Hi, we keep getting asked for a proper camera drone by small film and inspection crews, so I want our own: a multirotor with a stabilised three-axis camera mount. We'd build about 60 a year, each to order for one customer. The usual camera is a bridge camera, 127 mm wide and about 0.7 kg, with a 1/4-20 tripod thread and a standard accessory shoe. Some crews add up to 3 kg of their own kit on the camera mount. It should hover 15 minutes with the usual camera. The camera has to look straight down and at least 25° up, pan 150° each way and roll 30° each way. The landing gear mustn't show in a level shot, whichever way it pans.

They fly near people. One dead motor must still leave it able to land, and if everything goes dead it has to come down gently, full load included. Landings get rough: reckon on three times its weight, half on each side, even if a side touches at one end first. It should survive a light shower on the way home. With the usual camera it can't weigh over 16 kg, because one person lifts it. It has to fit a 1.8 m round pad with the propellers turning, and stand under 850 mm to slide below the van's shelf. Arms and landing gear must come off without tools.

This is a premium product. Quality and safety come before price, but don't waste money. We're a small machine shop: we can't work carbon fibre, and there's money for two simple forming or moulding tools, not more.

**Design reasoning**

**What the loads are**

I budget 13.2 kg ready to fly: 10.8 kg of aircraft with batteries, 2.4 kg of gimbal and camera. With 3 kg of extra kit that is 16.2 kg. A landing at 3 g puts 16.2 × 9.81 × 3 / 2 = 240 N on each side, and the worst place for it is the end of a skid. Two rotors at full thrust lift an arm with 90 N. I take 900 N for an opening parachute.

**Eight rotors on four arms**

Four single rotors can't lose a motor. Eight can, either flat on eight arms or stacked in pairs on four.

A flat ring in the 1.8 m circle takes 484 mm propellers with 20 mm between tips. Its disc area is 1.47 m² against 0.98 m² for the stacked layout, so it would hover on less power. It loses because it has eight arms to plug in, and because a leg can't swing up through a 20 mm gap. With pairs on a 1,050 mm diagonal, 558 mm lower propellers leave 184 mm between neighbours. The circle over the tips is 1,608 mm.

With a lower motor dead, the 520 mm upper propeller still gives about 40 N. At 16.2 kg each arm needs 39.7 N. That just carries it, with almost nothing left for control. With the usual camera an arm needs 32.4 N.

**Arms without carbon**

The arms are drawn 6061 tube, 30 × 1.5 mm. From the socket's mouth to the rotor axis is 350 mm, so the root sees 90 × 350 = 31.5 N m. On a section modulus of 847 mm³ that is 37 MPa, against a yield near 275. Strength is easy; stiffness isn't. The tip stiffness is about 66 N/mm and a pod weighs about 0.75 kg, which puts the first bending mode near 47 Hz at best. Hover is near 3,000 rpm, or 50 Hz. That can't stay; the cure is listed below.

Each tube's root is ground to 29.8 mm, so any arm slides into any frame. It runs through a socket and a plain bush 53 mm further in. One M5 knob with a cone point seats in the tube, sets its angle and presses out the play. A plug in the tube's end mates as the arm slides home; a rib keeps an arm of the wrong rotation out.

**Pods that cool the electronics**

Each speed controller sits beside its motor on a 2.5 mm aluminium plate, which carries its heat into the slipstream. Two clamps on the tube hold the plates 50 mm apart, and four long bolts go through plates and clamps. The white shells are only trapped between the plates. One moulding serves as upper and lower half, 480 a year, so one of the two tools goes here. The other forms the canopy.

**A frame of two plates**

Two phenolic laminate plates, 3 mm thick and 36 mm apart, carry everything. At equal thickness laminate weighs about half as much as aluminium, and we can rout it. Arms leave through the diagonal lobes. Printed nylon walls close the sides. The canopy is vacuum-formed ASA on a foam gasket.

**Legs that fold past the propellers**

Fixed legs would be in the picture, so each leg swings up 81° on a pivot under the frame. The raised skid then lies at least 26° above a level line of sight.

A geared motor on the pivot would have to hold 240 N × 175 mm = 42 N m at every rough landing. Instead an actuator moves a slider along two beams, and two links join it to a crank on the leg. With the leg down the links stand almost upright: they carry about 1,700 N, but only 200 N of it reaches the actuator, whose screw holds 800 N. Raising the leg needs about 1 N m of the 4 N m available. Both legs share the beams, so their moments meet there and not in the laminate.

Legs and skids are 7075 tube. The skids are 380 mm long. At 440 mm they would rise past the lower propeller tips with only 13 mm between; at 380 mm it is 29 mm, for 60 mm less footing. A landing on a skid's end bends the 12 × 2.5 mm skid with 240 × 172 N mm; on 150 mm³ that is 275 MPa, against a yield near 500. It also twists the leaning leg with 23 N m. An M4 knob right through the leg takes that as 1,300 N at each skin, about 150 MPa in shear; a class 5.8 screw yields at about 230.

**A gimbal that needs little torque**

Three equal direct-drive motors give 0.3 N m each. Gears would add backlash to the picture. Camera and extra kit weigh 3.7 kg, so 0.3 N m holds them up to 8 mm off balance. Slides therefore let each link move until it balances: pan arm and roll bar 10 mm each way, cage 6 mm, camera 8 mm. Roll and tilt cross 33 mm ahead of the pan axis, so the motors behind them balance the camera about pan. Dowels and studs stop pan at 171°, roll at 36°, and tilt at 32° up and 92° down, so leads can't wind up.

Four wire-rope isolators carry the gimbal on two rails. With 3 kg of kit at the crossing of roll and tilt, the centre of all 5.4 kg lies about 18 mm ahead of the pan axis. Looking ahead, the front pair then takes 88 % of 53 N, or 23 N each. Panned about 55° to one side, the nearer front isolator alone takes 52 %, or 28 N. A 3 g landing makes that 83 N, too much for a 60 N isolator, so these have 3 mm rope and are rated 100 N.

**Coming down without power**

A ballistic parachute unit for 20 kg stands on the centre line and fires up through the canopy, clear of the rotors. Its strap pulls on a 4 mm 7075 deck. The eye lies behind the posts, so the front posts are pressed down and each rear post is pulled with about 610 N, or 43 MPa in an M5 screw. Spacers between the plates carry the pull to both. Its trigger also cuts the motors.

**Power and leads**

Two 16 Ah packs at 22.2 V feed a 300 A switch and two copper bus plates. Full thrust takes 8 × 33 = 264 A. Each red motor lead starts at a 50 A fuse, soldered to the upper bus plate. Without it, only the packs' two 150 A fuses would limit a short in an arm, and the arm's plug has 60 A contacts. At full thrust the fuse carries 33 A, two thirds of its rating. A stop button, the parachute trigger and the radio can each open the switch. Power and signal leads run inside the arms, twisted three turns so that a motor plate lifts far enough to unplug. Gimbal leads run through the hollow pan and roll shafts, and on to the camera through a hollow axle opposite the tilt motor.

**How the pieces are made**

At 60 a year, blocks and clamps are milled from 6061, flat metal is laser-cut, tubes are sawn (the legs are also bent) and walls are printed. Motors, propellers, controllers, actuators, batteries, isolators and the parachute are bought.

**Building and servicing it**

Sockets, retracts and rail hangers go on the lower plate first, then the bus and radios. Arms are built aside and slid in, walls follow, and the upper plate closes the frame. Legs, gimbal, parachute, batteries, canopy and propellers come last. Drawing out the two rails frees the whole gimbal, except for its leads.

**Check against the brief**

- Circle of 1.8 m: met, 1,608 mm. Height under 850 mm: met, 737 mm.
- 16 kg: to be weighed. The budget is 13.2 kg, but a tally with aluminium tubes comes nearer 14.5 kg, and the new arms, frame and cage add to that.
- 15 minutes: missed on the tally; to be tested. I expect about 100 A in the hover; 80 % of 32 Ah then lasts 15.4 minutes. At 14.5 kg it would be nearer 13, and with 3 kg more 10 to 11. The packs need at least 32 × 15 / 13 = 37 Ah at the same weight, so dearer cells, and more once the new arms, frame and cage are weighed. Whether such packs fit the same space and still give 264 / 2 = 132 A each must be checked.
- 3 kg of extra kit: missed in part. Thrust carries it, but its centre must lie within about 10 mm of the roll and tilt axes, it has no mount of its own yet, and the pan slide can't balance it fully. In a 3 g landing a front isolator sees up to 83 N against a rating of 100 N, which the heavier cage must keep to. Whether isolators this stiff still calm the picture with the usual camera is to be tested. The camera fills the crossing of the axes, so cage and roll frame must grow until kit and camera can slide to a common centre there. The pan slots must be longer, and the arm with them, or they break out of its front end. Both are to be worked out.
- Usual camera: met. A 1/4-20 screw and a clamp in its shoe hold the 127 mm body in a cage 166 mm wide inside.
- Camera angles: met, at the stops given above.
- Landing gear out of shot: to be tested at the widest zoom, since the far ends of the raised skids lie only 26 to 28° above the line of sight. At 24 mm equivalent a 3:2 photo reaches 26.6° up, so they may just show there; if they do, the legs must swing higher. Propeller tips lie at 16 to 19° when looking along an arm, so a wide zoom will show them. Whether you can live with that is still to be asked; if not, the gimbal must hang lower.
- One dead motor: enough thrust only if the two neighbouring arms lift more than their share, since 40 N against 39.7 N at 16.2 kg is no margin; to be flight-tested. At 17.5 kg the autopilot must be set to give them (172 − 2 × 30) / 2 = 56 N each, of the 90 N they have, so that the weak arm keeps 10 N for control.
- Gentle descent: the parachute is rated for 20 kg against 17.5 kg at full load, and the new pieces must keep within that. Its maker must give the descent speed and opening force at that weight; to be tested.
- Rough landing: skid and leg knob hold by calculation; the whole gear needs a drop test. Before that, leg tube, pivot pin and links must be worked out for a landing on a skid's end, which wrenches them with 240 × 190 N mm = 46 N m. At 17.5 kg the load is 257 N, 7 % more.
- Light shower: to be tested. The body is covered, but the gimbal and rotor motors are unsealed and the camera hangs bare. Whatever lets water in must be bought sealed or get a cover.
- Arms and legs off without tools: met, one knob each.
- Two tools, no carbon fibre work: met; the carbon propellers are bought. Price: not costed.

Other weak spots: the arms' bending mode sits at hover speed, so propellers must be well balanced and vibration measured early. Wider tubes must lift that mode well above hover speed, 58 Hz at 17.5 kg; their size is still to be worked out and adds weight. A 40 × 1.5 mm tube, 2.5 times as stiff, would bring 74 Hz at best, but it can't pass between plates 36 mm apart, so frame, sockets and pods must grow too. A rising skid passes the lower propeller tips by 29 mm; how far blades and arms flex toward it is to be measured. Changing batteries means undoing eight canopy screws. That a motor's fuse blows before its lead overheats is to be tested with a short in an arm.

The model that follows doesn't have the new arms, frame and packs yet, nor the roomier cage and roll frame, the longer pan arm and a mount for extra kit. I won't release it without them.

design.py (build123d, millimetres) builds the pieces and their assembly, and ends with product, the parts list, where each made piece names the folder of its shop programs. Part 1 of 5:

FILE: design.py
"""Coaxial X8 camera multirotor with retracting legs, a three-axis gimbal and a ballistic parachute."""

import math
from collections import defaultdict
from contextlib import contextmanager
from functools import cache

from build123d import *


# ---------------------------------------------------------------- sizes
BOTH = (1, -1)

# ISO metric threads: pitch and clearance hole
PITCH = {2.5: 0.45, 3: 0.5, 4: 0.7, 5: 0.8}
CLEAR = {2.2: 2.6, 2.5: 2.9, 2.9: 3.4, 3: 3.4, 4: 4.5, 5: 5.5}
PILOT = {2.2: 1.7, 2.9: 2.3}  # for thread-forming screws in plastics
TAP_DEPTH, TAP_RUNOUT = 9, 2
LEAD_IN, SLIP = 0.5, 0.1  # chamfer at the mouth of a fit, and the play of a tube in its bore
GROMMET_GRIP = 0.03  # a grommet is this share larger than its hole
CLINCH_HOLE_D, CLINCH_SHANK, CLINCH_D, CLINCH_H = 4.2, 0.9, 6.3, 1.5  # M3 self-clinching nut
PIN_D, PIN_L, PIN_SEAT_D = 3, 6, 2.98  # spring pins stand in drilled holes, dowels in reamed seats

# Centre frame: two eight-lobed plates; arms leave through the diagonal lobes
ARM_Z, FRAME_GAP = 545, 36
PLATE_T = 3
FLOOR_Z, CEILING_Z = ARM_Z - FRAME_GAP / 2, ARM_Z + FRAME_GAP / 2
BELLY_Z, ROOF_Z = FLOOR_Z - PLATE_T, CEILING_Z + PLATE_T
LOBE_REACH, LOBE_ANGLE, FLUTE_R = 177.5, 8.6, 157.5
ARM_ANGLES = {"front left": 225, "front right": 315, "rear right": 45, "rear left": 135}
WALL_T, WALL_INSET, WALL_BOSS_D, WALL_BOSS_R, NICHE_HALF = 2, 1, 8, 151, 40
WALL_FACE = LOBE_REACH - WALL_INSET
VENT_W, VENT_H, VENT_STEP = 2.5, 20, 7
FITTING_Z, PILOT_LENS_D, BUTTON_D, TAIL_FITTING_X = 546, 12, 7, 12

# Arms
ROTOR_R = 525
TUBE_D, TUBE_WALL, TUBE_START = 30, 1.5, 100
BOLT_V, SLIT = 19.5, 1.5
SOCKET_U, SOCKET_L, SOCKET_W, SOCKET_PLAY = 166, 18, 48, 0.06
ROOT_D, ROOT_L = 29.8, 76  # the root of the tube is ground, so that every arm slides into every frame
ROOT_BUSH_U, ROOT_BUSH_L, ROOT_BUSH_PLAY = 113, 8, 0.1
ARM_KNOB, CONE_SUNK = (5, 12, 1.5), 0.3  # thread, length and point; the knob's cone point stands this deep in its countersink
ARM_SEAT_HOLE_D, PLUG_PIN_X, ARM_FLOAT = 3, 4, 0.5  # the plug stops this short of its receptacle
POD_CLAMP_U, POD_CLAMP_L, POD_CLAMP_W, POD_GAP = 25, 8, 47, 50
NOTCH_W, NOTCH_H = 14, 7  # way for the phase leads
TUBE_END = ROTOR_R + POD_CLAMP_U + POD_CLAMP_L / 2
LEAD_HOLE_D, LEAD_LINER_T = 16, 1
ARM_PLUG_L, ARM_NOSE_L, ARM_PLUG_FLANGE, RECEPTACLE_L, RECEPTACLE_W, RECEPTACLE_SCREW_V = 14, 10, 2, 18, 28, 10  # the arm plugs in as it slides home
RECEPTACLE_U, RECEPTACLE_FLOOR = TUBE_START - ARM_PLUG_FLANGE - ARM_FLOAT - RECEPTACLE_L, RECEPTACLE_L - ARM_NOSE_L
KEY_V, KEY_Z, KEY_R = 9.3, 3, 2  # a rib on the lock side of the plug keeps each arm out of the sockets of the other hand
POWER_V, POWER_Z, SIGNAL_V, LIGHT_V, SIGNAL_Z, CONTACT_REACH = 4.2, 3, 4.5, 1.3, 7.5, 5
CONTACTS = {"Power": (3.5, 5, [(a * POWER_V, b * POWER_Z) for a in BOTH for b in BOTH]),  # pin, sleeve, places
            "Signal": (1, 1.8, [(side * v, SIGNAL_Z) for side in BOTH for v in (SIGNAL_V, LIGHT_V)])}

# Pods, about the rotor axis with x outward
MOTOR_PLATE_R, MOTOR_PLATE_TAIL, MOTOR_PLATE_TAIL_R, MOTOR_PLATE_BORE = 36, -42, 23, 18
MOTOR_PLATE_T = 2.5  # aluminium: it carries the heat of motor and speed controller into the slipstream
MOTOR_FACE = POD_GAP / 2 + MOTOR_PLATE_T
POD_ROWS = [(0, 45, -64, 22), (9, 44.1, -61, 22), (18, 41.8, -53, 23.5), (27, 38, -42, 25)]  # height, nose radius, tail centre, tail radius
POD_WALL, POD_LEDGE, PRINT_PLAY = 1.6, 2, 0.3
NECK_END, NECK_END_R, NECK_ROOT, NECK_ROOT_R = -93, 17.2, -55, 24.5
BEZEL_R0, BEZEL_R1, BEZEL_H, BEZEL_TIP, BEZEL_SHOULDER = 45.1, 48, 22, 5, 14
BEZEL_WAIST_R, BEZEL_EDGE_R = 44.7, 43.8  # its back lies on the shell
BEZEL_SCREW_ANGLE, BEZEL_SCREW_Z, BEZEL_SEAT_R, BEZEL_PAD_R, BEZEL_PAD_Z = 72, 5.5, 46.5, 40.2, 3
LENS_W, LENS_H, LENS_RIM, LENS_RIM_R = 80, 10, 1.2, 46.1
LIGHT_L, LIGHT_W, LIGHT_X, LIGHT_RIB_Y, LIGHT_RIB_T, BOARD_T = 43, 14, 35, 20, 1.4, 1.6
ESC_X, ESC_L, ESC_W, ESC_H, ESC_HOLE_Y, ESC_SOCKET = -43, 26, 28, 8.5, 9, 5
MOTOR_D, MOTOR_H, MOTOR_PCD, MOTOR_SHAFT_D = 54, 30, 30, 5
MOTOR_BEARING, MOTOR_BEARING_Z = (5, 11, 5), (1.5, 16.5)  # 685
PROP_HUB_D, PROP_HUB_H, PROP_PILOT_D, PROP_HOLES = 24, 6, 4, 12
PROP_WASHER_D, PROP_WASHER_T = 20, 2
UPPER_PROP_R, LOWER_PROP_R = 260, 279
# Blade stations: share of the radius, leading edge, trailing edge, pitch angle, rise, thickness
BLADE_ROWS = [(0.028, 8, -8, 0, 0, 4.6), (0.07, 10.5, -11.5, 11, 0.4, 5), (0.125, 13, -16.5, 23, 2, 5.5), (0.2, 17, -22, 28, 6, 5),
              (0.3, 20, -27, 23, 7.5, 4.5), (0.42, 21, -26, 17, 6.5, 4), (0.56, 20, -21.5, 13, 5, 3.4), (0.7, 19, -16, 11, 4, 2.8),
              (0.83, 17, -11.5, 10, 3.4, 2.2), (0.92, 14.5, -8.5, 9, 3.6, 1.8), (0.97, 10, -7, 8.5, 4.4, 1.4), (1, 0, -6.5, 8, 5.2, 0.8)]
UPPER_PROP_ANGLES = {"front left": -49, "front right": -132, "rear right": 140, "rear left": 46}
LOWER_PROP_ANGLES = {"front left": -51, "front right": -130, "rear right": 143, "rear left": 48}
UPPER_SPIN = {"front left": 1, "front right": -1, "rear right": 1, "rear left": -1}  # 1: anticlockwise from above

# Canopy: its lobes follow one arc, and the flutes between them fade out toward the crown
DOME_R, DOME_CENTRE_R, DOME_CENTRE_Z, DOME_TOP_Z, DOME_WALL, DOME_FLUTE = 180, 16, 487, 661, 1.6, 21.5
BLEND = 0.25  # share of a lobe's half width that is rounded into the flute
CROWN_HOLE_D, CROWN_SCREW_R, CROWN_SCREWS = 114, 60, 8
RING_T, RING_D, RING_THROAT_D, SEAL_D, SEAL_T = 6, 127, 110, 123, 20  # the ring squeezes the foam on the deck by 28 %
GASKET_T, GASKET_W, RIM_Z = 4, 4, ROOF_Z + 2.9  # the rim squeezes the foam by 28 %
RIM_SCREW_ANGLE, FORMED_EXCESS = 31, 0.06  # the formed sheet is this much thicker under the screws
BRACKET_T, BRACKET_W, BRACKET_BEND_R, BRACKET_HOLE_R, BRACKET_EDGE, CUSHION_T = 1.5, 10, 1.5, 150, 5, 1

# Under the canopy
PACK_L, PACK_W, PACK_H, PACK_X, PAD_T = 180, 72, 61, 42.5, 4
RIB_W, RIB_H, RIB_SCREW_Y, RIB_CHANNEL_D, PACK_PLAY = 12.4, 62, (35, 82), 6, 0.5
STOP_W, STOP_H, STOP_T, GATE_KNOB_Z, INSERT_D, INSERT_L = 52, 32, 6, 18, 5, 8
STRAP_W, STRAP_T, STRAP_Y, STRAP_LAP = 16, 1.2, 50, 50
POST_D, POST_H, POST_X, POST_Y, POST_THREAD, POST_TAP, DECK_T = 10, 69, 85, 34, 5, 14, 4
POST_WASHER = (5.3, 10, 1)  # ISO 7089
DECK_Z = ROOF_Z + POST_H
SUPPLY_X, SUPPLY_W, SUPPLY_L, SUPPLY_HOLES, SPACER_H = -115, 46, 84, (38, 76), 5
AUTOPILOT_X, AUTOPILOT_SIZE, FOAM_T = 117, (42, 66, 15), 4
GPS_D, GPS_H = 38, 11
RADIO_X, RADIO_SIZE, TRIGGER_Y, TRIGGER_SIZE, MODULE_Y, MODULE_SIZE = 128, (44, 22, 14), 140, (44, 22, 16), 72, (76, 34, 28)
ANTENNA_X, ANTENNA_Y, ANTENNA_D, ANTENNA_L = 112, 42, 9, 55
POWER_X, POWER_Y, POWER_HOLES, POWER_SIZE, POWER_POLES, STAND_PILLAR_D = 28, 113, 36, (25, 13), 12, 8  # QS8 panel socket
WINDOW_X, WINDOW_W, WINDOW_L = 85, 13, 36
BUS_D, BUS_T, BUS_LOW_Z, BUS_GAP, BUS_SCREW_R, BUS_FOOT_R, BUS_LUG_R, FEED_ANGLES = 70, 1.5, 535, 14, 20, 43, 30, (8, 24)
FUSE_REACH, FUSE_TAB, FUSE_W = 8, 7.5, 4  # beyond the rim of the bus plate, and on it
SUPPLY_PLUGS = {"input": (13, 0), "autopilot": (-17, 0), "radios": (3, 36), "gimbal": (3, -36), "right leg": (16, 13), "left leg": (16, -13),
                "rear right": (16, 21), "rear left": (16, 29), "front right": (16, -21), "front left": (16, -29)}  # sockets on the supply board

# Parachute
CAN_D, CAN_WALL, CAN_H, CAN_FLOOR, CAN_LIP, CAN_BOLT_R = 106, 2, 95.5, 6, 3, 30
CAP_D, CAP_H, CAP_T = 109, 18, 2.5
PISTON_H, CUP_T, CUP_H, PACK_D = 16, 1.5, 16, 94
CAN_Z, EYE_Y = DECK_Z + DECK_T, CAN_D / 2 + 2.5
PISTON_STROKE = CAN_H - CAN_LIP - CAN_FLOOR - PISTON_H

# Legs, given for the right side
SKID_X, SKID_Z, SKID_D, SKID_WALL, SKID_L = 307, 8, 12, 2.5, 380
SKID_CAP_L, SKID_CAP_DEPTH, SKID_CAP_BORE = 26, 21, 11.6
LEG_D, LEG_WALL = 18, 1.5
LEG_FOOT_LEAN, LEG_TOP_LEAN, LEG_R, LEG_FOOT_L, LEG_TOP_L = 4.5, 31, 860, 32, 58
TEE_L, TEE_R, TEE_SHOULDER, SPIGOT_L, SPIGOT_PLAY, TEE_LOCK_Z = 36, 7.7, 11, 22, 0.2, 8
TEE_PIN_L, TEE_HOLE_D, TEE_SEAT_D, SKID_KNOB_L = 14, 4.2, 6.2, 22
SLEEVE_D, SLEEVE_WALL, SLEEVE_L, LEG_BUTTON_UP, LEG_BUTTON_D, LEG_BUTTON_HOLE_D = 20, 0.9, 34, 30, 7, 4
PIVOT_X, PIVOT_Z, PIVOT_D, PIVOT_PLAY, PIVOT_HEAD_D, PIVOT_HEAD_H = 131.5, 475, 8, 0.03, 13, 2
CLIP_GROOVE_D, CLIP_D, CLIP_T = 6, 12, 0.7  # DIN 6799
BUSH_D, BUSH_L, BUSH_FLANGE_D, BUSH_FLANGE_T, BUSH_LEAD_IN, PRESS = 10, 8, 14, 0.9, 0.4, 0.04
WAVE_WASHER = (8.4, 16, 0.5)  # DIN 137, drawn flat; one beside each bush, pressed to 0.6, keeps the leg from rattling
BUSH_BORE = PIVOT_D + 0.03  # it closes by as much when the bush is pressed in
KNUCKLE_W, KNUCKLE_HUB_R, KNUCKLE_IN, KNUCKLE_OUT, LEG_SEAT, LEG_PLAY, LEG_LOCK = 22, 10.5, 12, 14, 22, 0.1, 11
LEG_KNOB_D, LEG_KNOB_L, LEG_COLLAR_D, LEG_COLLAR_L, LEG_KNOB_PLAY = 4, 25, 8, 6, 0.1  # DIN 464 thumb screw, right through the leg

# Retracts: each actuator pushes a slider along the two beams, and two links join the slider to the knuckle's crank.
# With the leg down the links stand almost upright, so the beams take the landing and the actuator a ninth of it
BEAM_T, BEAM_GAP, BEAM_END, BEAM_DEPTH, BEAM_BOSS_R, BEAM_SCREW_X = 6, 25, 174, 31, 11, (25, 78)
BEAM_SPACER_X, BEAM_SPACER_Z, BEAM_SPACER_D = 88, -28, 8
LEG_BLOCK_X, LEG_BLOCK_T, LEG_BLOCK_W, LEG_NOTCH, LEG_NOTCH_W = 167, 8, 44, 6.5, 16
CRANK_UP, CRANK_OUT, CRANK_EAR_R, TONGUE_W, TONGUE_FLOOR, DOWEL_D, DOWEL_L = 13, 9, 6, 12.2, 10, 5, 24
DOWEL_SEAT_D, DOWEL_EYE_D = DOWEL_D - 0.02, DOWEL_D + 0.03
LINK_L, LINK_T, LINK_EYE_R, LINK_PLAY = 19.3, 6, 6.5, 0.2
SLIDE_Z, SLIDE_L, SLIDE_H, SLIDE_R, SLIDE_PLAY, SLIDE_SPARE = 511, 14, 12, 3.5, 0.1, 1
ANCHOR_X, ROD_D, ROD_L, ACTUATOR_L, ACTUATOR_W, ACTUATOR_STROKE, NUT_L = 9, 8, 72, 86, 15, 50, 8

# Payload rails and isolators
RAIL_X, RAIL_Z, RAIL_D, RAIL_WALL = 55, 477, 12, 1
HANGER_Y, HANGER_T, HANGER_SCREW_X = (-105, 105), 6, (41, 60)
GROMMET_D, GROMMET_FLANGE, GROMMET_FLANGE_T = 15, 3, 1.5
RAIL_L = HANGER_Y[1] - HANGER_Y[0] + HANGER_T + 2 * GROMMET_FLANGE_T
PLUG_D, PLUG_L, PLUG_THREAD, RAIL_WASHER = RAIL_D - 2 * RAIL_WALL - 0.2, 10, 5, (5.3, 15, 1.2)  # ISO 7093 washer
RAIL_CLAMP_W, RAIL_CLAMP_H, RAIL_CLAMP_L, RAIL_BOLT_X = 28, 8, 8, 10
ISOLATOR_Y, ISOLATOR_H, ISOLATOR_BAR, ROPE_D = (-88, 42), 20, 4, 3
ISOLATOR_TOP = RAIL_Z + RAIL_CLAMP_H + ISOLATOR_H
OUTRIGGER_T, OUTRIGGER_H, OUTRIGGER_RISER, OUTRIGGER_SCREW_Y, TAIL_SCREW_Y = 6, 14, 18, 22, 4.5

# Gimbal. Roll and tilt axes cross ahead of the pan axis, so that what pans balances; heights count from that crossing
PAN_Y, PAN_OFFSET, GIMBAL_Z = -54, 33, 254
GIMBAL_Y, GIMBAL_PLATE_Z = PAN_Y - PAN_OFFSET, ISOLATOR_TOP - GIMBAL_Z
HEAD_W, HEAD_H, HEAD_WALL, HEAD_FLOOR, HEAD_SCREW = 60, 48, 2, 3, 25
CONTROLLER_W, CONTROLLER_H, CONTROLLER_HOLE_X, PLATE_SLOT_Y = 36, 12, 13, -11
DRIVE_D, DRIVE_L, DRIVE_PCD = 46, 28, 37
HUB_D, HUB_H, HUB_PCD, HUB_BORE, HUB_PILOT_D, HUB_PILOT_H = 26, 5, 19, 8, 12, 1.5
DRIVE_BEARING, DRIVE_BEARING_Z, STATOR, STATOR_Z = (15, 24, 5), (-25, -5.5), (24, 35.4, 12), -21  # 6802
# Each hub carries a saddle, on which the next link slides until it balances and is clamped by screws in slots
SADDLE_T, SADDLE_SINK_D, SADDLE_SINK = 7, 5, 3
PAN_TRAVEL, ROLL_TRAVEL, CAGE_TRAVEL, CAMERA_TRAVEL = 10, 10, 6, 8  # each way
PAN_SCREW_X, PAN_SCREW_Y, ROLL_SCREW_X, CAGE_SCREW_Z = 12, (0, 14), 16, 12
# End stops: dowels in the pan and roll saddles meet studs in the motors, and the tilt saddle's ear meets dowels in the tilt arm
STOP_PIN_L, STOP_PROUD, STUD_D, STUD_L, STUD_PROUD = 10, 4, 2.5, 8, 3.5
PAN_PIN_ANGLE, ROLL_STUD_ANGLE, TILT_PIN_R, EAR_W, EAR_REACH, EAR_H = -45, 45, 19.5, 5, 23, 3
TILT_UP, TILT_DOWN, TILT_POSE = 32, 92, 25
TILT_MIDDLE = (TILT_DOWN - TILT_UP) / 2
HEAD_Z = GIMBAL_PLATE_Z - HEAD_H
PAN_ARM_TOP = HEAD_Z - DRIVE_L - HUB_H - SADDLE_T
PAN_ARM_W, PAN_ARM_H, ARM_WEB, ARM_WALL, COVER_T = 50, 24, 4, 2, 1
ROLL_BAR_T, ROLL_BAR_H, ROLL_BAR_Y, ROLL_BAR_Z, ROLL_LEDGE, REBATE = 8, 24, 79, -5, 2, 1
ROLL_FRONT, ROLL_BACK = ROLL_BAR_Y - ROLL_BAR_T / 2, ROLL_BAR_Y + ROLL_BAR_T / 2
ROLL_SLOT_Z, ROLL_WEB_X = (0, 2 * ROLL_BAR_Z), (-105, -64.5)
DROP_Y, DROP_W, DROP_T, DROP_BOSS_R = ROLL_BACK + SADDLE_T + HUB_H + DRIVE_L, 38, 18, 23.5
PAN_ARM_L, ELBOW_Z = DROP_Y - PAN_OFFSET, PAN_ARM_TOP - PAN_ARM_H / 2 - 1
ELBOW_SCREW, ELBOW_WALL, CABLE_HOLE_D = (11, 5.5), 12, 10
PAN_COVER_HOLES = [(0, -20), *[(side * 7.2, PAN_ARM_L - ELBOW_WALL / 2) for side in BOTH]]
DROP_COVER_HOLES = [(side * 14.5, z) for z in (30, ELBOW_Z - 28) for side in BOTH]
IDLER_ARM_X, IDLER_ARM_T, IDLER_BOSS_R, TILT_ARM_X, TILT_ARM_T, SIDE_SCREW_Z = -126, 7, 13, 69, 6, 7
SIDE_LEAD_Y, SIDE_LEAD_D = 68, 7
IDLER_BEARING, IDLER_SEAT, IDLER_COLLAR_D, IDLER_HEAD_H, IDLER_BORE = (8, 16, 5), 5.5, 10.5, 2, 5  # 688
CAGE_LEFT, CAGE_RIGHT, CAGE_POST_T, CAGE_POST_W, CAGE_FOOT_W, CAGE_TOP, CAGE_BOTTOM = -112, 54, 10, 10, 20, 69, -48
CAGE_HEEL_R, CAGE_COUNTERBORE_D, CAGE_COUNTERBORE = 8, 6, 3
CAGE_SLOTS, CAGE_SLOT_W = ((-31, CAGE_SCREW_Z + CAGE_TRAVEL + 2), (27, 46)), 4.5
BLOCK_H, BLOCK_BACK, IDLER_FRONT, TILT_BOSS_D, NUT_BAR, NUT_BAR_R = 34, 13, 9, 25, (8, 32, 3), 2  # tilt and idler saddle
CAGE_Y = BLOCK_BACK + CAGE_POST_W / 2
TOP_BAR_D, TOP_BAR_WALL, TOP_BAR_Z = 10, 1, 60
TRAY_TOP, TRAY_T, TRAY_FRONT, TRAY_RIM, TRAY_SCREW_Y = -36, 10, -8, 3.5, 5.5
GYRO_X, GYRO_Y, GYRO_W, GYRO_H, GYRO_LEAD_X = -87, 14.5, 20, 5, -93
CAMERA_LEFT, CAMERA_W, CAMERA_FRONT, CAMERA_BACK, CAMERA_BASE, CAMERA_TOP = -80, 127, -12, 32, -41, 28
CAMERA_SET = Vector(5, 7, TRAY_TOP - CAMERA_BASE)  # where the camera balances in the cage
OPTIC_X, OPTIC_Z, OPTIC_D, OPTIC_FRONT = 4, -4, 73, -76
TRIPOD_X, TRIPOD_D, TRIPOD_PITCH = -16, 6.35, 1.27  # 1/4-20 UNC
SHOE_Z, SHOE_W, SHOE_L = 41.5, 18.6, 16  # ISO 518 accessory shoe
SHOE_CLAMP_W = 21
PORT_Y, PORT_Z, PORT_SIZE, CAMERA_PLUG_L = 12, -14, (6.4, 2.8, 5), 10  # the camera's video and remote socket

X, Y, Z = Vector(1, 0, 0), Vector(0, 1, 0), Vector(0, 0, 1)
STAND = (Align.CENTER, Align.CENTER, Align.MIN)
HANG = (Align.CENTER, Align.CENTER, Align.MAX)
CUT = Mode.SUBTRACT


# ---------------------------------------------------------------- features that many pieces share
def polar(r, angle):
    return Vector(r * math.cos(math.radians(angle)), r * math.sin(math.radians(angle)))


def turned(point, angle):
    return Vector(*point).rotate(Axis.Z, angle)


def seat(point, normal=Z):
    """The mouth of a hole, or the seat of a screw's head, with z out of the face."""
    return Plane(point, z_dir=normal).location


def drill(d, depth, *seats):
    with Locations(*seats):
        Cylinder(d / 2, depth, align=HANG, mode=CUT)


def tap(d, depth, *seats):
    """A blind thread, with the tap drill's run-out below it."""
    drill(d, depth, *seats)
    drill(round(d - PITCH[d], 2), depth + TAP_RUNOUT, *seats)


def lead_in(d, *seats):
    with Locations(*seats):
        Cone(d / 2, d / 2 + LEAD_IN, LEAD_IN, align=HANG, mode=CUT)


def countersink(d, *seats):
    """A 90 degree cone that is d across at each seat."""
    with Locations(*[mouth * Pos(Z) for mouth in seats]):
        Cone(1, d / 2 + 1, d / 2, align=HANG, mode=CUT)


def both_faces(x, z, thickness):
    """The two mouths of a hole along y."""
    return [seat((x, side * thickness / 2, z), Y * side) for side in BOTH]


def block(x0, x1, y0, y1, z0, z1, radius=0, mode=Mode.ADD):
    """A box between its limits, its upright edges rounded."""
    with BuildSketch(Plane.XY.offset(min(z0, z1))) as plan:
        with Locations(((x0 + x1) / 2, (y0 + y1) / 2)):
            RectangleRounded(abs(x1 - x0), abs(y1 - y0), radius) if radius else Rectangle(abs(x1 - x0), abs(y1 - y0))
    extrude(plan.sketch, abs(z1 - z0), mode=mode)


def spin(*points, arc=360, mode=Mode.ADD):
    """A profile of (radius, height) points, revolved about z."""
    with BuildSketch(Plane.XZ.rotated((0, 0, -arc / 2 if arc < 360 else 0))) as profile:
        with BuildLine():
            Polyline(*points, close=True)
        make_face()
    revolve(profile.sketch, Axis.Z, arc, mode=mode)


def wrapped(*circles):
    """The outline that runs anticlockwise round (x, y, radius) corners; a negative radius is a hollow corner."""
    following = circles[1:] + circles[:1]
    normals = [math.degrees(math.atan2(b[1] - a[1], b[0] - a[0]) - math.acos((a[2] - b[2]) / math.dist(a[:2], b[:2]))) for a, b in zip(circles, following)]
    on = lambda c, angle: Vector(c[0], c[1]) + polar(c[2], angle)
    with BuildSketch() as outline:
        with BuildLine():
            for k, (a, b) in enumerate(zip(circles, following)):
                sweep_angle = (normals[k] - normals[k - 1]) % 360 - (360 if a[2] < 0 else 0)
                if a[2]:
                    ThreePointArc(on(a, normals[k - 1]), on(a, normals[k] - sweep_angle / 2), on(a, normals[k]))
                Line(on(a, normals[k]), on(b, normals[k]))
        make_face()
    return outline.sketch


def lobed(reach, flute):
    """Eight flat-ended lobes with hollows between them, which pass through the radius flute."""
    half = reach * math.tan(math.radians(LOBE_ANGLE))
    with BuildSketch() as outline:
        with BuildLine():
            for angle in range(0, 360, 45):
                Line(turned((reach, -half), angle), turned((reach, half), angle))
                ThreePointArc(turned((reach, half), angle), polar(flute, angle + 22.5), turned((reach, -half), angle + 45))
        make_face()
    return outline.sketch


def blended_lobes(reach, flute):
    """The same outline with its corners blended away."""
    half = reach * math.tan(math.radians(LOBE_ANGLE))
    with BuildSketch() as outline:
        with BuildLine():
            for angle in range(0, 360, 45):
                start, end = turned((reach, half), angle), turned((reach, -half), angle + 45)
                pull = (polar(flute, angle + 22.5) * 2 - (start + end) / 2 * (1 - BLEND)) / (1 + BLEND)
                flat_end, next_flat = turned((reach, half * (1 - BLEND)), angle), turned((reach, half * (BLEND - 1)), angle + 45)
                into, out_of = (corner + (pull - corner) * BLEND for corner in (start, end))
                Line(turned((reach, half * (BLEND - 1)), angle), flat_end)
                Bezier(flat_end, start, into)
                Bezier(into, pull, out_of)
                Bezier(out_of, end, next_flat)
        make_face()
    return outline.sketch


def cross(pcd):
    """Four holes on a circle, at 45 degrees."""
    return [polar(pcd / 2, angle) for angle in range(45, 360, 90)]


def corners(x, y):
    return [Vector(a * x, b * y) for a in BOTH for b in BOTH]


def beside_arms(u):
    return [turned((u, side * BOLT_V), angle) for angle in ARM_ANGLES.values() for side in BOTH]


def front_plane(y):
    """Sketch x and z on the plane at y; it extrudes toward the nose."""
    return Plane.XZ.offset(-y)


WALL_HOLES = [polar(WALL_BOSS_R, 22.5 + angle) for angle in range(0, 360, 45)]
BRACKET_HOLES = [polar(BRACKET_HOLE_R, angle) for angle in range(0, 360, 45)]
BEAM_Y = (BEAM_GAP + BEAM_T) / 2
BEAM_HOLES = [p for x in BEAM_SCREW_X for p in corners(x, BEAM_Y)]
LEG_BLOCK_HOLES, POST_HOLES = corners(LEG_BLOCK_X, BEAM_Y), corners(POST_X, POST_Y)
HANGER_HOLES = [Vector(side * x, y) for y in HANGER_Y for side in BOTH for x in HANGER_SCREW_X]
BUS_FEET = [polar(BUS_FOOT_R, angle) for angle in (90, 250, 290)]
BOARD_HOLES = [p + X * SUPPLY_X for p in corners(SUPPLY_HOLES[0] / 2, SUPPLY_HOLES[1] / 2)]
POWER_SCREWS = [Vector(a * POWER_X + b * POWER_HOLES / 2, POWER_Y) for a in BOTH for b in BOTH]
RIB_HOLES = [Y * side * y for y in RIB_SCREW_Y for side in BOTH]
ISOLATOR_HOLES = [X * (a * RAIL_X + b * RAIL_BOLT_X) for a in BOTH for b in BOTH]
TAIL_HOLES = corners((HEAD_W + OUTRIGGER_T) / 2, TAIL_SCREW_Y)
ANTENNAS = [Vector(side * ANTENNA_X, ANTENNA_Y) for side in BOTH]
CAN_BOLTS = [polar(CAN_BOLT_R, angle) for angle in (30, 150, 270)]
CROWN_HOLES = [polar(CROWN_SCREW_R, k * 360 / CROWN_SCREWS) for k in range(CROWN_SCREWS)]
RECEPTACLE_HOLES = [turned((RECEPTACLE_U + 4, side * RECEPTACLE_SCREW_V), angle) for angle in ARM_ANGLES.values() for side in BOTH]
STRAP_X = PACK_X + PACK_W / 2
PAYLOAD_LEAD, PAYLOAD_LEAD_D = Vector(48, -122), 15
LEG_LEAD, LEG_LEAD_D = Vector(60, 0), 8


# ---------------------------------------------------------------- centre frame
def frame_holes(more):
    with Locations(*beside_arms(SOCKET_U), *beside_arms(ROOT_BUSH_U), *WALL_HOLES, *LEG_BLOCK_HOLES, *more):
        Circle(CLEAR[3] / 2, mode=CUT)
    with Locations(*POST_HOLES):
        Circle(CLEAR[POST_THREAD] / 2, mode=CUT)


@cache
def make_lower_plate():
    with BuildPart() as plate:
        with BuildSketch():
            add(lobed(LOBE_REACH, FLUTE_R))
            frame_holes([*BEAM_HOLES, *HANGER_HOLES, *BUS_FEET, *RECEPTACLE_HOLES, *POWER_SCREWS])
            for d, spots in ((PAYLOAD_LEAD_D, [PAYLOAD_LEAD]), (LEG_LEAD_D, [LEG_LEAD, -LEG_LEAD]), (BUTTON_D + PRINT_PLAY, ANTENNAS)):
                with Locations(*spots):
                    Circle(d / 2, mode=CUT)
            with GridLocations(2 * LOBE_REACH, 0, 2, 1):  # a notch clears each raised leg, and drains the side vent above it
                RectangleRounded(2 * LEG_NOTCH, LEG_NOTCH_W, 3, mode=CUT)
            with Locations((0, -95), (0, -135)):  # cooling air comes in from below
                with GridLocations(12, 0, 4, 1):
                    SlotOverall(26, 6, rotation=90, mode=CUT)
        extrude(amount=PLATE_T)
    return plate.part


@cache
def make_upper_plate():
    """All of its windows lie under the canopy"""
    with BuildPart() as plate:
        with BuildSketch():
            add(lobed(LOBE_REACH, FLUTE_R))
            frame_holes([*BRACKET_HOLES, *BOARD_HOLES, *RIB_HOLES])
            with Locations(*corners(STRAP_X + 1, STRAP_Y)):
                SlotOverall(STRAP_W + 5, 4.5, rotation=90, mode=CUT)
            with GridLocations(2 * WINDOW_X, 0, 2, 1):
                RectangleRounded(WINDOW_W, WINDOW_L, 4, mode=CUT)
            with Locations((POWER_X, POWER_Y), (-POWER_X, POWER_Y)):
                RectangleRounded(POWER_HOLES + STAND_PILLAR_D + 2, POWER_SIZE[1] + 6, 3, mode=CUT)
            with Locations((0, 0)):
                RectangleRounded(90, 50, 12, mode=CUT)
        extrude(amount=PLATE_T)
    return plate.part


def frame_room(inset):
    with BuildSketch() as room:
        add(lobed(WALL_FACE - inset, FLUTE_R - WALL_INSET - inset))
        with PolarLocations(SOCKET_U - SOCKET_L / 2 + 20, 4, 45):
            Rectangle(40 + 2 * inset, 2 * (NICHE_HALF + inset), mode=CUT)
    return room.sketch


@cache
def wall_blank():
    """A quarter of the side wall, from arm to arm round the lobe on +x, with a niche for the lock knob at each end."""
    with BuildPart() as wall:
        with BuildSketch():
            add(frame_room(0))
            add(frame_room(WALL_T), mode=CUT)
            with Locations(polar(WALL_BOSS_R, 22.5), polar(WALL_BOSS_R, -22.5)):
                Circle(WALL_BOSS_D / 2 + 0.5)
            apex = X * (SOCKET_W / 2 + PRINT_PLAY) * math.sqrt(2)
            Polygon(apex, apex + polar(300, -45), apex + polar(300, 45), align=None, mode=Mode.INTERSECT)
        extrude(amount=FRAME_GAP)
        for side in BOTH:
            boss = polar(WALL_BOSS_R, side * 22.5)
            drill(PILOT[2.9], 9, seat(boss, -Z), seat(boss + Z * FRAME_GAP))
    return wall.part


@cache
def make_side_wall():
    with BuildPart() as wall:
        add(wall_blank())
        with BuildSketch(Plane.YZ.offset(WALL_FACE)):
            with Locations((0, FRAME_GAP / 2)):
                with GridLocations(VENT_STEP, 0, 6, 1):
                    SlotOverall(VENT_H, VENT_W, rotation=90)
        extrude(amount=-WALL_T, mode=CUT)
    return wall.part


@cache
def make_nose_wall():
    with BuildPart() as wall:
        add(wall_blank())
        drill(PILOT_LENS_D + PRINT_PLAY, WALL_T, seat((WALL_FACE, 0, FITTING_Z - FLOOR_Z), X))
    return wall.part


@cache
def make_tail_wall():
    """Takes the arming button and the parachute's safety plug"""
    with BuildPart() as wall:
        add(wall_blank())
        drill(BUTTON_D + PRINT_PLAY, WALL_T, *[seat((WALL_FACE, side * TAIL_FITTING_X, FITTING_Z - FLOOR_Z), X) for side in BOTH])
    return wall.part


@cache
def make_arm_socket():
    with BuildPart() as socket:
        with BuildSketch(Plane.YZ):
            RectangleRounded(SOCKET_W, FRAME_GAP, 1.5)
            Circle((ROOT_D + SOCKET_PLAY) / 2, mode=CUT)
        extrude(amount=SOCKET_L / 2, both=True)
        lead_in(ROOT_D + SOCKET_PLAY, seat(X * SOCKET_L / 2, X))
        tap(3, TAP_DEPTH, *[seat((0, a * BOLT_V, b * FRAME_GAP / 2), Z * b) for a in BOTH for b in BOTH])
        drill(ARM_KNOB[0], SOCKET_W / 2, seat(Y * SOCKET_W / 2, Y))
    return socket.part


def tube_collar(bore, width, height, length, bolt, pinned=False, slit=True):
    """A collar round the x axis; the bolt on +y draws its slit shut. A pinned one has notches for the leads, and its pin in the upper notch."""
    with BuildPart() as clamp:
        with BuildSketch(Plane.YZ):
            RectangleRounded(width, height, 0.8)
            Circle(bore / 2, mode=CUT)
            if pinned:
                with GridLocations(0, height, 1, 2):
                    RectangleRounded(NOTCH_W, 2 * NOTCH_H, 3.5, mode=CUT)
        extrude(amount=length / 2, both=True)
        lead_in(bore, seat(X * length / 2, X))
        drill(CLEAR[3], height, *[seat((0, side * bolt, height / 2)) for side in BOTH])
        if pinned:
            drill(PIN_D, height / 2, seat(Z * height / 2))
        if slit:
            block(-length, length, 0, width, -SLIT / 2, SLIT / 2, mode=CUT)
    return clamp.part


@cache
def make_root_bush():
    """The arm's inner bearing: a plain bore that lets the tube slide out. Its bolts are tightened with the arm in place"""
    return tube_collar(ROOT_D + ROOT_BUSH_PLAY, SOCKET_W, FRAME_GAP, ROOT_BUSH_L, BOLT_V, slit=False)


@cache
def make_pod_clamp(slit=True):
    return tube_collar(TUBE_D + SOCKET_PLAY, POD_CLAMP_W, POD_GAP, POD_CLAMP_L, BOLT_V, pinned=True, slit=slit)


@cache
def make_rail_clamp(slit=True):
    return tube_collar(RAIL_D + SOCKET_PLAY, RAIL_CLAMP_W, 2 * RAIL_CLAMP_H, RAIL_CLAMP_L, RAIL_BOLT_X, slit=slit)


# ---------------------------------------------------------------- canopy
def dome_point(angle, inset=0):
    """Radius and height of a lobe's skin, or of a layer inset below it."""
    p = polar(DOME_R - inset, angle)
    return DOME_CENTRE_R + p.X, DOME_CENTRE_Z + p.Y


@cache
def dome(inset=0, below=0):
    """The solid inside the canopy's skin, from the rim (or that far below it) to the flat crown."""
    rim, crown = (math.degrees(math.asin((z - DOME_CENTRE_Z) / DOME_R)) for z in (RIM_Z, DOME_TOP_Z))
    first, last = (math.degrees(math.asin((z - DOME_CENTRE_Z) / (DOME_R - inset))) for z in (RIM_Z - below, DOME_TOP_Z - inset))
    sections = []
    for k in range(9):
        angle = first + (last - first) * k / 8
        reach, z = dome_point(angle, inset)
        depth = DOME_FLUTE * max(crown - angle, 0) / (crown - rim)
        sections.append(Pos(0, 0, z) * blended_lobes(reach, reach / math.cos(math.radians(LOBE_ANGLE)) - depth))
    with BuildPart() as solid:
        loft(sections)
    return solid.part


def rim_seat(angle=0, inset=0):
    r, z = dome_point(RIM_SCREW_ANGLE, inset)
    lean = polar(1, RIM_SCREW_ANGLE)
    return Rot(0, 0, angle) * seat((r, 0, z), (lean.X, 0, lean.Y))


@cache
def make_canopy():
    with BuildPart() as canopy:
        add(dome())
        add(dome(DOME_WALL, 3), mode=CUT)
        drill(CROWN_HOLE_D, 5, seat(Z * (DOME_TOP_Z + 1)))
        drill(CLEAR[2.2], 5, *[seat(p + Z * (DOME_TOP_Z + 1)) for p in CROWN_HOLES])
        drill(CLEAR[3], 4, *[rim_seat(angle, -1) for angle in range(0, 360, 45)])
    return canopy.part


@cache
def make_canopy_gasket():
    with BuildPart() as gasket:
        with BuildSketch():
            add(lobed(LOBE_REACH, FLUTE_R))
            add(lobed(LOBE_REACH - GASKET_W, FLUTE_R - GASKET_W), mode=CUT)
            with Locations(*WALL_HOLES):
                Circle(3, mode=CUT)
        extrude(amount=GASKET_T)
    return gasket.part


def bracket_path():
    """The bracket's outer face, from its foot on z = 0: the centre of the bend, and the hole in the leaning flange."""
    r, z = dome_point(RIM_SCREW_ANGLE, DOME_WALL + CUSHION_T)
    hole, lean, outer = Vector(r, z - ROOF_Z), polar(1, RIM_SCREW_ANGLE), BRACKET_BEND_R + BRACKET_T
    return Vector((hole.dot(lean) - outer - outer * lean.Y) / lean.X, outer), hole


@cache
def make_canopy_bracket():
    centre, hole = bracket_path()
    lean, up, outer = polar(1, RIM_SCREW_ANGLE), polar(1, RIM_SCREW_ANGLE + 90), BRACKET_BEND_R + BRACKET_T
    heel, tip, middle = BRACKET_HOLE_R - BRACKET_EDGE, hole + up * BRACKET_EDGE, polar(1, (RIM_SCREW_ANGLE - 90) / 2)
    with BuildPart() as bracket:
        with BuildSketch(Plane.XZ):
            with BuildLine():
                Polyline(centre - Y * BRACKET_BEND_R, (heel, BRACKET_T), (heel, 0), centre - Y * outer)
                Polyline(centre + lean * outer, tip, tip - lean * BRACKET_T, centre + lean * BRACKET_BEND_R)
                for r in (outer, BRACKET_BEND_R):
                    ThreePointArc(centre - Y * r, centre + middle * r, centre + lean * r)
            make_face()
        extrude(amount=BRACKET_W / 2, both=True)
        drill(CLINCH_HOLE_D, BRACKET_T, seat((BRACKET_HOLE_R, 0, BRACKET_T)), seat((hole.X, 0, hole.Y), (lean.X, 0, lean.Y)))
    return bracket.part


@cache
def make_crown_ring():
    """Its throat clears the canister, and its cone leads the canopy past the parachute's cap."""
    with BuildPart() as ring:
        spin((RING_THROAT_D / 2, 0), (RING_D / 2, 0), (RING_D / 2, RING_T - 1), (CROWN_SCREW_R + 1.7, RING_T), (CROWN_HOLE_D / 2, RING_T), (RING_THROAT_D / 2, 1))
        drill(PILOT[2.2], RING_T, *[seat(p + Z * RING_T) for p in CROWN_HOLES])
    return ring.part


@cache
def make_crown_seal():
    """Stands on the deck, bonded round the canister; the parachute's strap fills its notch."""
    with BuildPart() as seal:
        with BuildSketch():
            Circle(SEAL_D / 2)
            Circle((CAN_D + SLIP) / 2, mode=CUT)
            with Locations((0, CAN_D / 2 - 1.5)):
                RectangleRounded(STRAP_W, 6, 1, mode=CUT)
        extrude(amount=SEAL_T)
    return seal.part


# ---------------------------------------------------------------- arms and pods
def tube(d, wall, length):
    with BuildPart() as part:
        with BuildSketch(Plane.YZ):
            Circle(d / 2)
            Circle(d / 2 - wall, mode=CUT)
        extrude(amount=length)
    return part.part


ARM_SEAT_D = ARM_KNOB[0] + 2 * CONE_SUNK
ARM_SEATS = [seat((SOCKET_U - TUBE_START, side * ROOT_D / 2, 0), Y * side) for side in BOTH]
ARM_PINS = [seat((PLUG_PIN_X, 0, -ROOT_D / 2), -Z), *[seat((ROTOR_R + side * POD_CLAMP_U - TUBE_START, 0, TUBE_D / 2)) for side in BOTH]]


@cache
def make_arm_tube():
    """One jig drills the lock seats and the pin holes, so that plug, lock and pod are clocked to each other."""
    with BuildPart() as arm:
        add(tube(TUBE_D, TUBE_WALL, TUBE_END - TUBE_START))
        add(tube(TUBE_D + 2, (TUBE_D + 2 - ROOT_D) / 2, ROOT_L), mode=CUT)
        drill(ARM_SEAT_HOLE_D, 3 * TUBE_WALL, *[mouth * Pos(Z) for mouth in ARM_SEATS])
        countersink(ARM_SEAT_D, *ARM_SEATS)
        drill(PIN_D, 3 * TUBE_WALL, *[mouth * Pos(Z) for mouth in ARM_PINS])
        drill(LEAD_HOLE_D, TUBE_D, seat((ROTOR_R + ESC_X - TUBE_START, 0, TUBE_D / 2)))
    return arm.part


@cache
def make_lead_liner():
    """A thin grommet, as it lies in the curved wall of the arm tube."""
    outside = TUBE_D / 2
    with BuildPart() as liner:
        for d, r0, r1 in ((LEAD_HOLE_D * (1 + GROMMET_GRIP), outside - TUBE_WALL - 0.5, outside + 0.8), (LEAD_HOLE_D + 2, outside, outside + 0.8)):
            add((Pos(X * -d) * tube(2 * r1, r1 - r0, 2 * d)) & make_ring(LEAD_HOLE_D - 2 * LEAD_LINER_T, d, TUBE_D))
    return liner.part


def plug_nose(hand, more=0):
    """Wider below than above, so that it mates one way only, and with a rib on the side of its hand."""
    with BuildSketch() as nose:
        add(wrapped(*[(v, z, 3 + more) for v, z in ((8, -6), (5, 7), (-5, 7), (-8, -6))]))
        with Locations((hand * KEY_V, KEY_Z)):
            Circle(KEY_R + more)
    return Plane.YZ * nose.sketch


def contact_seats(kind, x):
    return [seat((x, v, z), -X) for v, z in CONTACTS[kind][2]]


@cache
def make_contact_pin(kind):
    """From the plug's back to beyond its nose; the collar is moulded in."""
    r, collar, tip = CONTACTS[kind][0] / 2, CONTACTS[kind][1] / 2, ARM_PLUG_L + ARM_PLUG_FLANGE + ARM_NOSE_L + CONTACT_REACH
    with BuildPart() as pin:
        spin((0, 0), (r, 0), (r, 6), (collar, 6), (collar, 8), (r, 8), (r, tip - 0.3), (r - 0.3, tip), (0, tip))
    return pin.part


@cache
def make_contact_sleeve(kind):
    """From the floor of the socket to its back; the waist is moulded in."""
    r, outside = CONTACTS[kind][0] / 2, CONTACTS[kind][1] / 2
    with BuildPart() as sleeve:
        spin((r, 0), (outside, 0), (outside, 6), (r, 6), (r, 7), (outside, 7), (outside, RECEPTACLE_FLOOR), (0, RECEPTACLE_FLOOR), (0, CONTACT_REACH), (r, CONTACT_REACH))
    return sleeve.part


@cache
def make_arm_plug(hand):
    """Sits in the root of the tube, whose end is at x = 0."""
    with BuildPart() as plug:
        with Locations(seat((0, 0, 0), X)):
            Cylinder(TUBE_D / 2 - TUBE_WALL - 0.1, ARM_PLUG_L, align=STAND)
            Cylinder(TUBE_D / 2 - 0.5, ARM_PLUG_FLANGE, align=HANG)
        extrude(plug_nose(hand, PRESS / 2), ARM_PLUG_FLANGE + ARM_NOSE_L, dir=-X)
        chamfer(plug.edges().group_by(Axis.X)[0], 0.8)
        drill(PIN_D, PIN_L + LEAD_IN, ARM_PINS[0])
        for kind in CONTACTS:
            with Locations(*contact_seats(kind, ARM_PLUG_L)):
                add(make_contact_pin(kind), mode=CUT)
    return plug.part


@cache
def make_arm_receptacle(hand):
    with BuildPart() as receptacle:
        block(0, RECEPTACLE_L, -RECEPTACLE_W / 2, RECEPTACLE_W / 2, -FRAME_GAP / 2, RECEPTACLE_W / 2, 2)
        extrude(Pos(X * RECEPTACLE_FLOOR) * plug_nose(hand), RECEPTACLE_L, dir=X, mode=CUT)
        drill(3, 7, *[seat((4, side * RECEPTACLE_SCREW_V, -FRAME_GAP / 2), -Z) for side in BOTH])
        for kind, (pin, *_) in CONTACTS.items():
            with Locations(*contact_seats(kind, RECEPTACLE_FLOOR)):
                add(make_contact_sleeve(kind), mode=CUT)
                Cylinder(pin / 2, CONTACT_REACH, align=STAND, mode=CUT)
    return receptacle.part


def teardrop(more=0):
    return wrapped((0, 0, MOTOR_PLATE_R + more), (MOTOR_PLATE_TAIL, 0, MOTOR_PLATE_TAIL_R + more))


@cache
def make_motor_plate():
    with BuildPart() as plate:
        with BuildSketch():
            add(teardrop())
            Circle(MOTOR_PLATE_BORE / 2, mode=CUT)
            with Locations(*cross(MOTOR_PCD), *corners(POD_CLAMP_U, BOLT_V)):
                Circle(CLEAR[3] / 2, mode=CUT)
            with Locations((ESC_X, ESC_HOLE_Y), (ESC_X, -ESC_HOLE_Y)):
                Circle(CLEAR[2.5] / 2, mode=CUT)
        extrude(amount=MOTOR_PLATE_T)
    return plate.part


def pod_body(wall):
    """Half of the pod: a barrel round the motors that runs out into a neck on the arm."""
    with BuildPart() as body:
        loft([Pos(0, 0, z) * wrapped((0, 0, nose - wall), (tail, 0, r - wall)) for z, nose, tail, r in POD_ROWS])
        with BuildSketch():
            bore = TUBE_D / 2 + PRINT_PLAY
            mouth = [(NECK_END + 3, bore), (NECK_END - 3, bore), (NECK_END - 3, 0)] if wall else [(NECK_END, NECK_END_R), (NECK_END - 2, 0)]
            Polygon((NECK_ROOT, 0), (NECK_ROOT, NECK_ROOT_R - wall), *mouth, align=None)
        revolve(axis=Axis.X, revolution_arc=180)
        if wall:
            block(-100, 50, -50, 50, POD_GAP / 2 - POD_WALL, POD_ROWS[-1][0], mode=CUT)
    return body.part


def drafted(plan, z0, z1, angle, mode=Mode.ADD):
    """A plan drawn up from z0 to z1; it narrows by the angle, or widens if that is negative."""
    extrude(Pos(0, 0, z0) * plan, z1 - z0, dir=Z, taper=angle, mode=mode)


@cache
def pod_core():
    """The room inside a pod shell, up to the ledge that the motor plate presses on."""
    ledge = POD_GAP / 2
    with BuildSketch() as clamp:
        Rectangle(POD_CLAMP_L + 1, POD_CLAMP_W + 1)
    with BuildSketch() as pad:
        with Locations(*[Location(polar(BEZEL_PAD_R + 3, side * BEZEL_SCREW_ANGLE), side * BEZEL_SCREW_ANGLE) for side in BOTH]):
            Rectangle(6, 5)
    with BuildSketch() as rib:
        with Locations(*[(LIGHT_X + 5.5, side * LIGHT_RIB_Y) for side in BOTH]):
            Rectangle(16, LIGHT_RIB_T)
    with BuildPart() as core:
        add(pod_body(POD_WALL))
        drafted(teardrop(-POD_LEDGE), ledge - 2, ledge, 3)
        for side in BOTH:
            drafted(Pos(side * POD_CLAMP_U, 0) * clamp.sketch, ledge - 3, ledge + PRINT_PLAY, 3)
        drafted(pad.sketch, BEZEL_PAD_Z, ledge - 2, -0.6, CUT)
        drafted(rib.sketch, 0, ledge - POD_WALL, -0.6, CUT)  # ribs with a slot for the light board
        with BuildSketch(Plane.XZ):
            with Locations((LIGHT_X + BOARD_T / 2, 0)):
                Trapezoid(BOARD_T + 0.4, LIGHT_W / 2 + 0.1, 89, align=STAND[1:])
        extrude(amount=LIGHT_RIB_Y + 2, both=True)
    return core.part


def bezel_seats(r, heights=BOTH):
    return [seat(polar(r, side * BEZEL_SCREW_ANGLE) + Z * k * BEZEL_SCREW_Z, polar(1, side * BEZEL_SCREW_ANGLE)) for side in BOTH for k in heights]


def light_window(width, height, mode):
    with BuildSketch(Plane.YZ.offset(BEZEL_SHOULDER + 4)) as window:
        SlotOverall(width, height)
    extrude(window.sketch, 40, mode=mode)


@cache
def make_pod_shell(drilled=True):
    """Upper and lower shell are one moulding; the motor plates press them together by the ledge."""
    with BuildPart() as shell:
        add(pod_body(0))
        light_window(LENS_W - 8, LENS_H - 2, CUT)
        add(pod_core(), mode=CUT)
        drafted(teardrop(PRINT_PLAY), POD_GAP / 2, MOTOR_FACE, -3, CUT)
        if drilled:
            drill(PILOT[2.2], 6, *bezel_seats(BEZEL_R0, (1,)))
    return shell.part


def bezel_band():
    half = [(BEZEL_R1, BEZEL_H / 2 - 2), (BEZEL_R1 - 1.2, BEZEL_H / 2), (BEZEL_EDGE_R, BEZEL_H / 2), (BEZEL_WAIST_R, BEZEL_SCREW_Z)]
    spin(*half, (BEZEL_R0, 0), *[(r, -z) for r, z in half[::-1]], arc=176)

def lens_blank(play):
    with BuildPart() as rim:
        back = BEZEL_EDGE_R if play else BEZEL_R0  # its pocket opens toward the shell
        spin((back, -10), (LENS_RIM_R, -10), (LENS_RIM_R, 10), (back, 10), arc=176)
        light_window(LENS_W + 2 * (LENS_RIM + play), LENS_H + 2 * (LENS_RIM + play), Mode.INTERSECT)
    with BuildPart() as lens:
        spin((BEZEL_R0 + 0.5, -10), (BEZEL_R1 + play, -10), (BEZEL_R1 + play, 10), (BEZEL_R0 + 0.5, 10), arc=176)
        light_window(LENS_W + 2 * play, LENS_H + 2 * play, Mode.INTERSECT)
        add(rim.part)
    return lens.part


@cache
def make_light_lens():
    return lens_blank(0)


@cache
def make_light_bezel():
    with BuildPart() as bezel:
        bezel_band()
        with BuildSketch(Plane.XZ):
            Polygon((BEZEL_TIP, -2), (BEZEL_SHOULDER, -BEZEL_H / 2 - 1), (60, -BEZEL_H / 2 - 1), (60, BEZEL_H / 2 + 1), (BEZEL_SHOULDER, BEZEL_H / 2 + 1), (BEZEL_TIP, 2), align=None)
        extrude(amount=60, both=True, mode=Mode.INTERSECT)
        add(lens_blank(0.2), mode=CUT)
        drill(CLEAR[2.2], 6, *bezel_seats(BEZEL_R1 + 1))
        drill(4.6, 3, *bezel_seats(BEZEL_SEAT_R + 3))
    return bezel.part


@cache
def make_light_board():
    with BuildPart() as board:
        block(-LIGHT_L / 2, LIGHT_L / 2, -LIGHT_W / 2, LIGHT_W / 2, 0, BOARD_T)
    return board.part


@cache
def make_prop_washer():
    with BuildPart() as washer:
        Cylinder(PROP_WASHER_D / 2, PROP_WASHER_T, align=STAND)
        chamfer(washer.edges().sort_by(Axis.Z)[-1], LEAD_IN)
        drill(PROP_PILOT_D + 0.1, PROP_WASHER_T, seat(Z * PROP_WASHER_T))
        drill(3.2, PROP_WASHER_T, *[seat((side * PROP_HOLES / 2, 0, PROP_WASHER_T)) for side in BOTH])
    return washer.part


@cache
def make_propeller(radius, hand):
    """Two carbon blades along x; hand 1 lifts when it turns anticlockwise."""
    sections = []
    for share, lead, trail, pitch, rise, thick in BLADE_ROWS:
        k = radius / UPPER_PROP_R if share > 0.1 else 1
        camber = min(share * 4, 1) * 0.2
        point = lambda t, up: Vector(share * radius, hand * k * (y := lead + (trail - lead) * t), k * (rise + y * math.tan(math.radians(pitch))) + thick * up)
        skins = [Spline(point(0, 0), *[point(t, h * (side / 2 + camber)) for t, h in ((0.08, 0.6), (0.35, 1), (0.7, 0.7))], point(1, 0)) for side in BOTH]
        sections.append(Face(Wire([skin.edge() for skin in skins])))
    with BuildPart() as blade:
        loft(sections)
    with BuildPart() as prop:
        Cylinder(PROP_HUB_D / 2, PROP_HUB_H)
        with PolarLocations(0, 2):
            add(blade.part)
        drill(PROP_PILOT_D + 0.05, PROP_HUB_H, seat(Z * PROP_HUB_H / 2))
        drill(3.2, PROP_HUB_H, *[seat((0, side * PROP_HOLES / 2, PROP_HUB_H / 2)) for side in BOTH])
    return prop.part


@cache
def make_motor_stator():
    """Base, bearing tube and a stack of twelve teeth."""
    bore = MOTOR_BEARING[1] / 2
    with BuildPart() as stator:
        spin((bore, 0), (MOTOR_D / 2, 0), (MOTOR_D / 2, 2), (MOTOR_D / 2 - 2, 4.5), (20, 6), (9, 6), (9, 9), (12, 9), (12, 19), (8, 19), (8, 21.5),
             (bore, 21.5), (bore, 16.5), (bore - 1, 16.5), (bore - 1, 6.5), (bore, 6.5))
        with BuildSketch(Plane.XY.offset(9)):
            with PolarLocations(16.5, 12):
                Rectangle(10, 3)
            with PolarLocations(21.7, 12):
                Rectangle(1.4, 9)
        extrude(amount=10)
        drill(3, 6, *[seat(p, -Z) for p in cross(MOTOR_PCD)])
    return stator.part


@cache
def make_motor_winding():
    with BuildPart() as winding:
        spin((12.6, 7), (20.4, 7), (20.4, 21), (12.6, 21))
        with PolarLocations(16.5, 12):
            with Locations((0, 0, 9)):
                Box(10, 3, 10, align=STAND, mode=CUT)
    return winding.part


@cache
def make_motor_bell():
    """Vented bell with its magnet ring, shaft and propeller seat."""
    r, shaft = MOTOR_D / 2, MOTOR_SHAFT_D / 2
    with BuildPart() as bell:
        spin((0, 1.5), (shaft, 1.5), (shaft, 21.5), (3.4, 21.5), (3.4, 22.5), (10, 22.5), (10, 24.5), (20, 24.5), (24.5, 21.5), (24.5, 19.5), (23.2, 19.5), (23.2, 8.5), (25.5, 8.5), (25.5, 5.2),
             (r, 5.2), (r, 17), (r - 0.6, 17.6), (r - 0.6, 22.5), (22, 27), (11, 27), (11, MOTOR_H), (PROP_PILOT_D / 2, MOTOR_H),
             (PROP_PILOT_D / 2, MOTOR_H + 9), (PROP_PILOT_D / 2 - LEAD_IN, MOTOR_H + 9.5), (0, MOTOR_H + 9.5))
        drill(7, 7, *[seat(polar(18, angle) + Z * 28.5) for angle in range(0, 360, 45)])
        drill(3, 7, *[seat((0, side * PROP_HOLES / 2, MOTOR_H)) for side in BOTH])
    return bell.part


@cache
def make_speed_controller():
    """Its supply and signal leads plug into sockets in its underside."""
    with BuildPart() as esc:
        block(-ESC_L / 2, ESC_L / 2, -ESC_W / 2, ESC_W / 2, -ESC_H, 0, 3)
        drill(2.5, 5, *[seat(Y * side * ESC_HOLE_Y) for side in BOTH])
        drill(4.2, ESC_SOCKET, *[seat((2, side * POWER_V, -ESC_H), -Z) for side in BOTH])
        drill(2, ESC_SOCKET, seat((-2, 0, -ESC_H), -Z))
    return esc.part


# ---------------------------------------------------------------- supply, avionics and parachute
@cache
def make_bus_plate():
    """The harness is soldered into the holes round the rim on a form board, before the plates go on their carrier; the red motor leads are soldered to their fuses instead."""
    with BuildPart() as plate:
        with BuildSketch():
            Circle(BUS_D / 2)
            with Locations((0, BUS_SCREW_R), (0, -BUS_SCREW_R), (BUS_SCREW_R, 0), (-BUS_SCREW_R, 0)):
                Circle(CLEAR[2.9] / 2, mode=CUT)
            for d, angles in ((3.2, [angle + side * 8 for angle in ARM_ANGLES.values() for side in BOTH]), (4.4, [90 + side * angle for angle in FEED_ANGLES for side in BOTH])):
                with Locations(*[polar(BUS_LUG_R, angle) for angle in angles]):
                    Circle(d / 2, mode=CUT)
        extrude(amount=BUS_T)
    return plate.part


@cache
def make_motor_fuse():
    """Its tab is soldered over a lead hole of the upper bus plate, whose upper face is z = 0; the red lead starts at its outer end."""
    half = FUSE_W / 2
    with BuildPart() as fuse:
        block(-FUSE_TAB, 1, -half, half, 0, 0.8)
        block(0.6, FUSE_REACH, -half, half, -BUS_T / 2 - half, half - BUS_T / 2)
    return fuse.part


@cache
def make_bus_carrier():
    """Keeps the two bus plates apart, and off the frame; the screws of plus and minus have separate, blind bosses."""
    low = BUS_LOW_Z + BUS_T - FLOOR_Z
    with BuildPart() as carrier:
        spin((BUS_SCREW_R - 1, low), (BUS_SCREW_R + 1, low), (BUS_SCREW_R + 1, low + BUS_GAP), (BUS_SCREW_R - 1, low + BUS_GAP))
        with Locations(*[polar(BUS_SCREW_R, angle) + Z * low for angle in range(0, 360, 90)]):
            Cylinder(3.75, BUS_GAP, align=STAND)
        for foot in BUS_FEET:
            with Locations(Plane(foot * (BUS_FOOT_R + BUS_SCREW_R) / (2 * BUS_FOOT_R) + Z * (low + 1), x_dir=foot, z_dir=Z)):
                Box(BUS_FOOT_R - BUS_SCREW_R, 4, 4, align=STAND)
            with Locations(foot):
                Cylinder(3.75, low + 5, align=STAND)
        drill(PILOT[2.9], 9, *[seat(foot, -Z) for foot in BUS_FEET])
        drill(PILOT[2.9], 9, *[seat((0, side * BUS_SCREW_R, low + BUS_GAP)) for side in BOTH], *[seat((side * BUS_SCREW_R, 0, low), -Z) for side in BOTH])
    return carrier.part


@cache
def make_supply_board():
    with BuildPart() as board:
        block(-SUPPLY_W / 2, SUPPLY_W / 2, -SUPPLY_L / 2, SUPPLY_L / 2, 0, BOARD_T)
        drill(3.2, BOARD_T, *[seat(p - X * SUPPLY_X + Z * BOARD_T) for p in BOARD_HOLES])
    return board.part


@cache
def make_deck_post():
    with BuildPart() as post:
        Cylinder(POST_D / 2, POST_H, align=STAND)
        chamfer(post.edges().filter_by(GeomType.CIRCLE), LEAD_IN)
        tap(POST_THREAD, POST_TAP, seat(Z * POST_H), seat((0, 0, 0), -Z))
    return post.part


@cache
def make_frame_spacer():
    """Under each deck post, so that the parachute pulls on both plates."""
    with BuildPart() as spacer:
        Cylinder(POST_D / 2, FRAME_GAP, align=STAND)
        chamfer(spacer.edges().filter_by(GeomType.CIRCLE), LEAD_IN)
        drill(CLEAR[POST_THREAD], FRAME_GAP, seat(Z * FRAME_GAP))
    return spacer.part
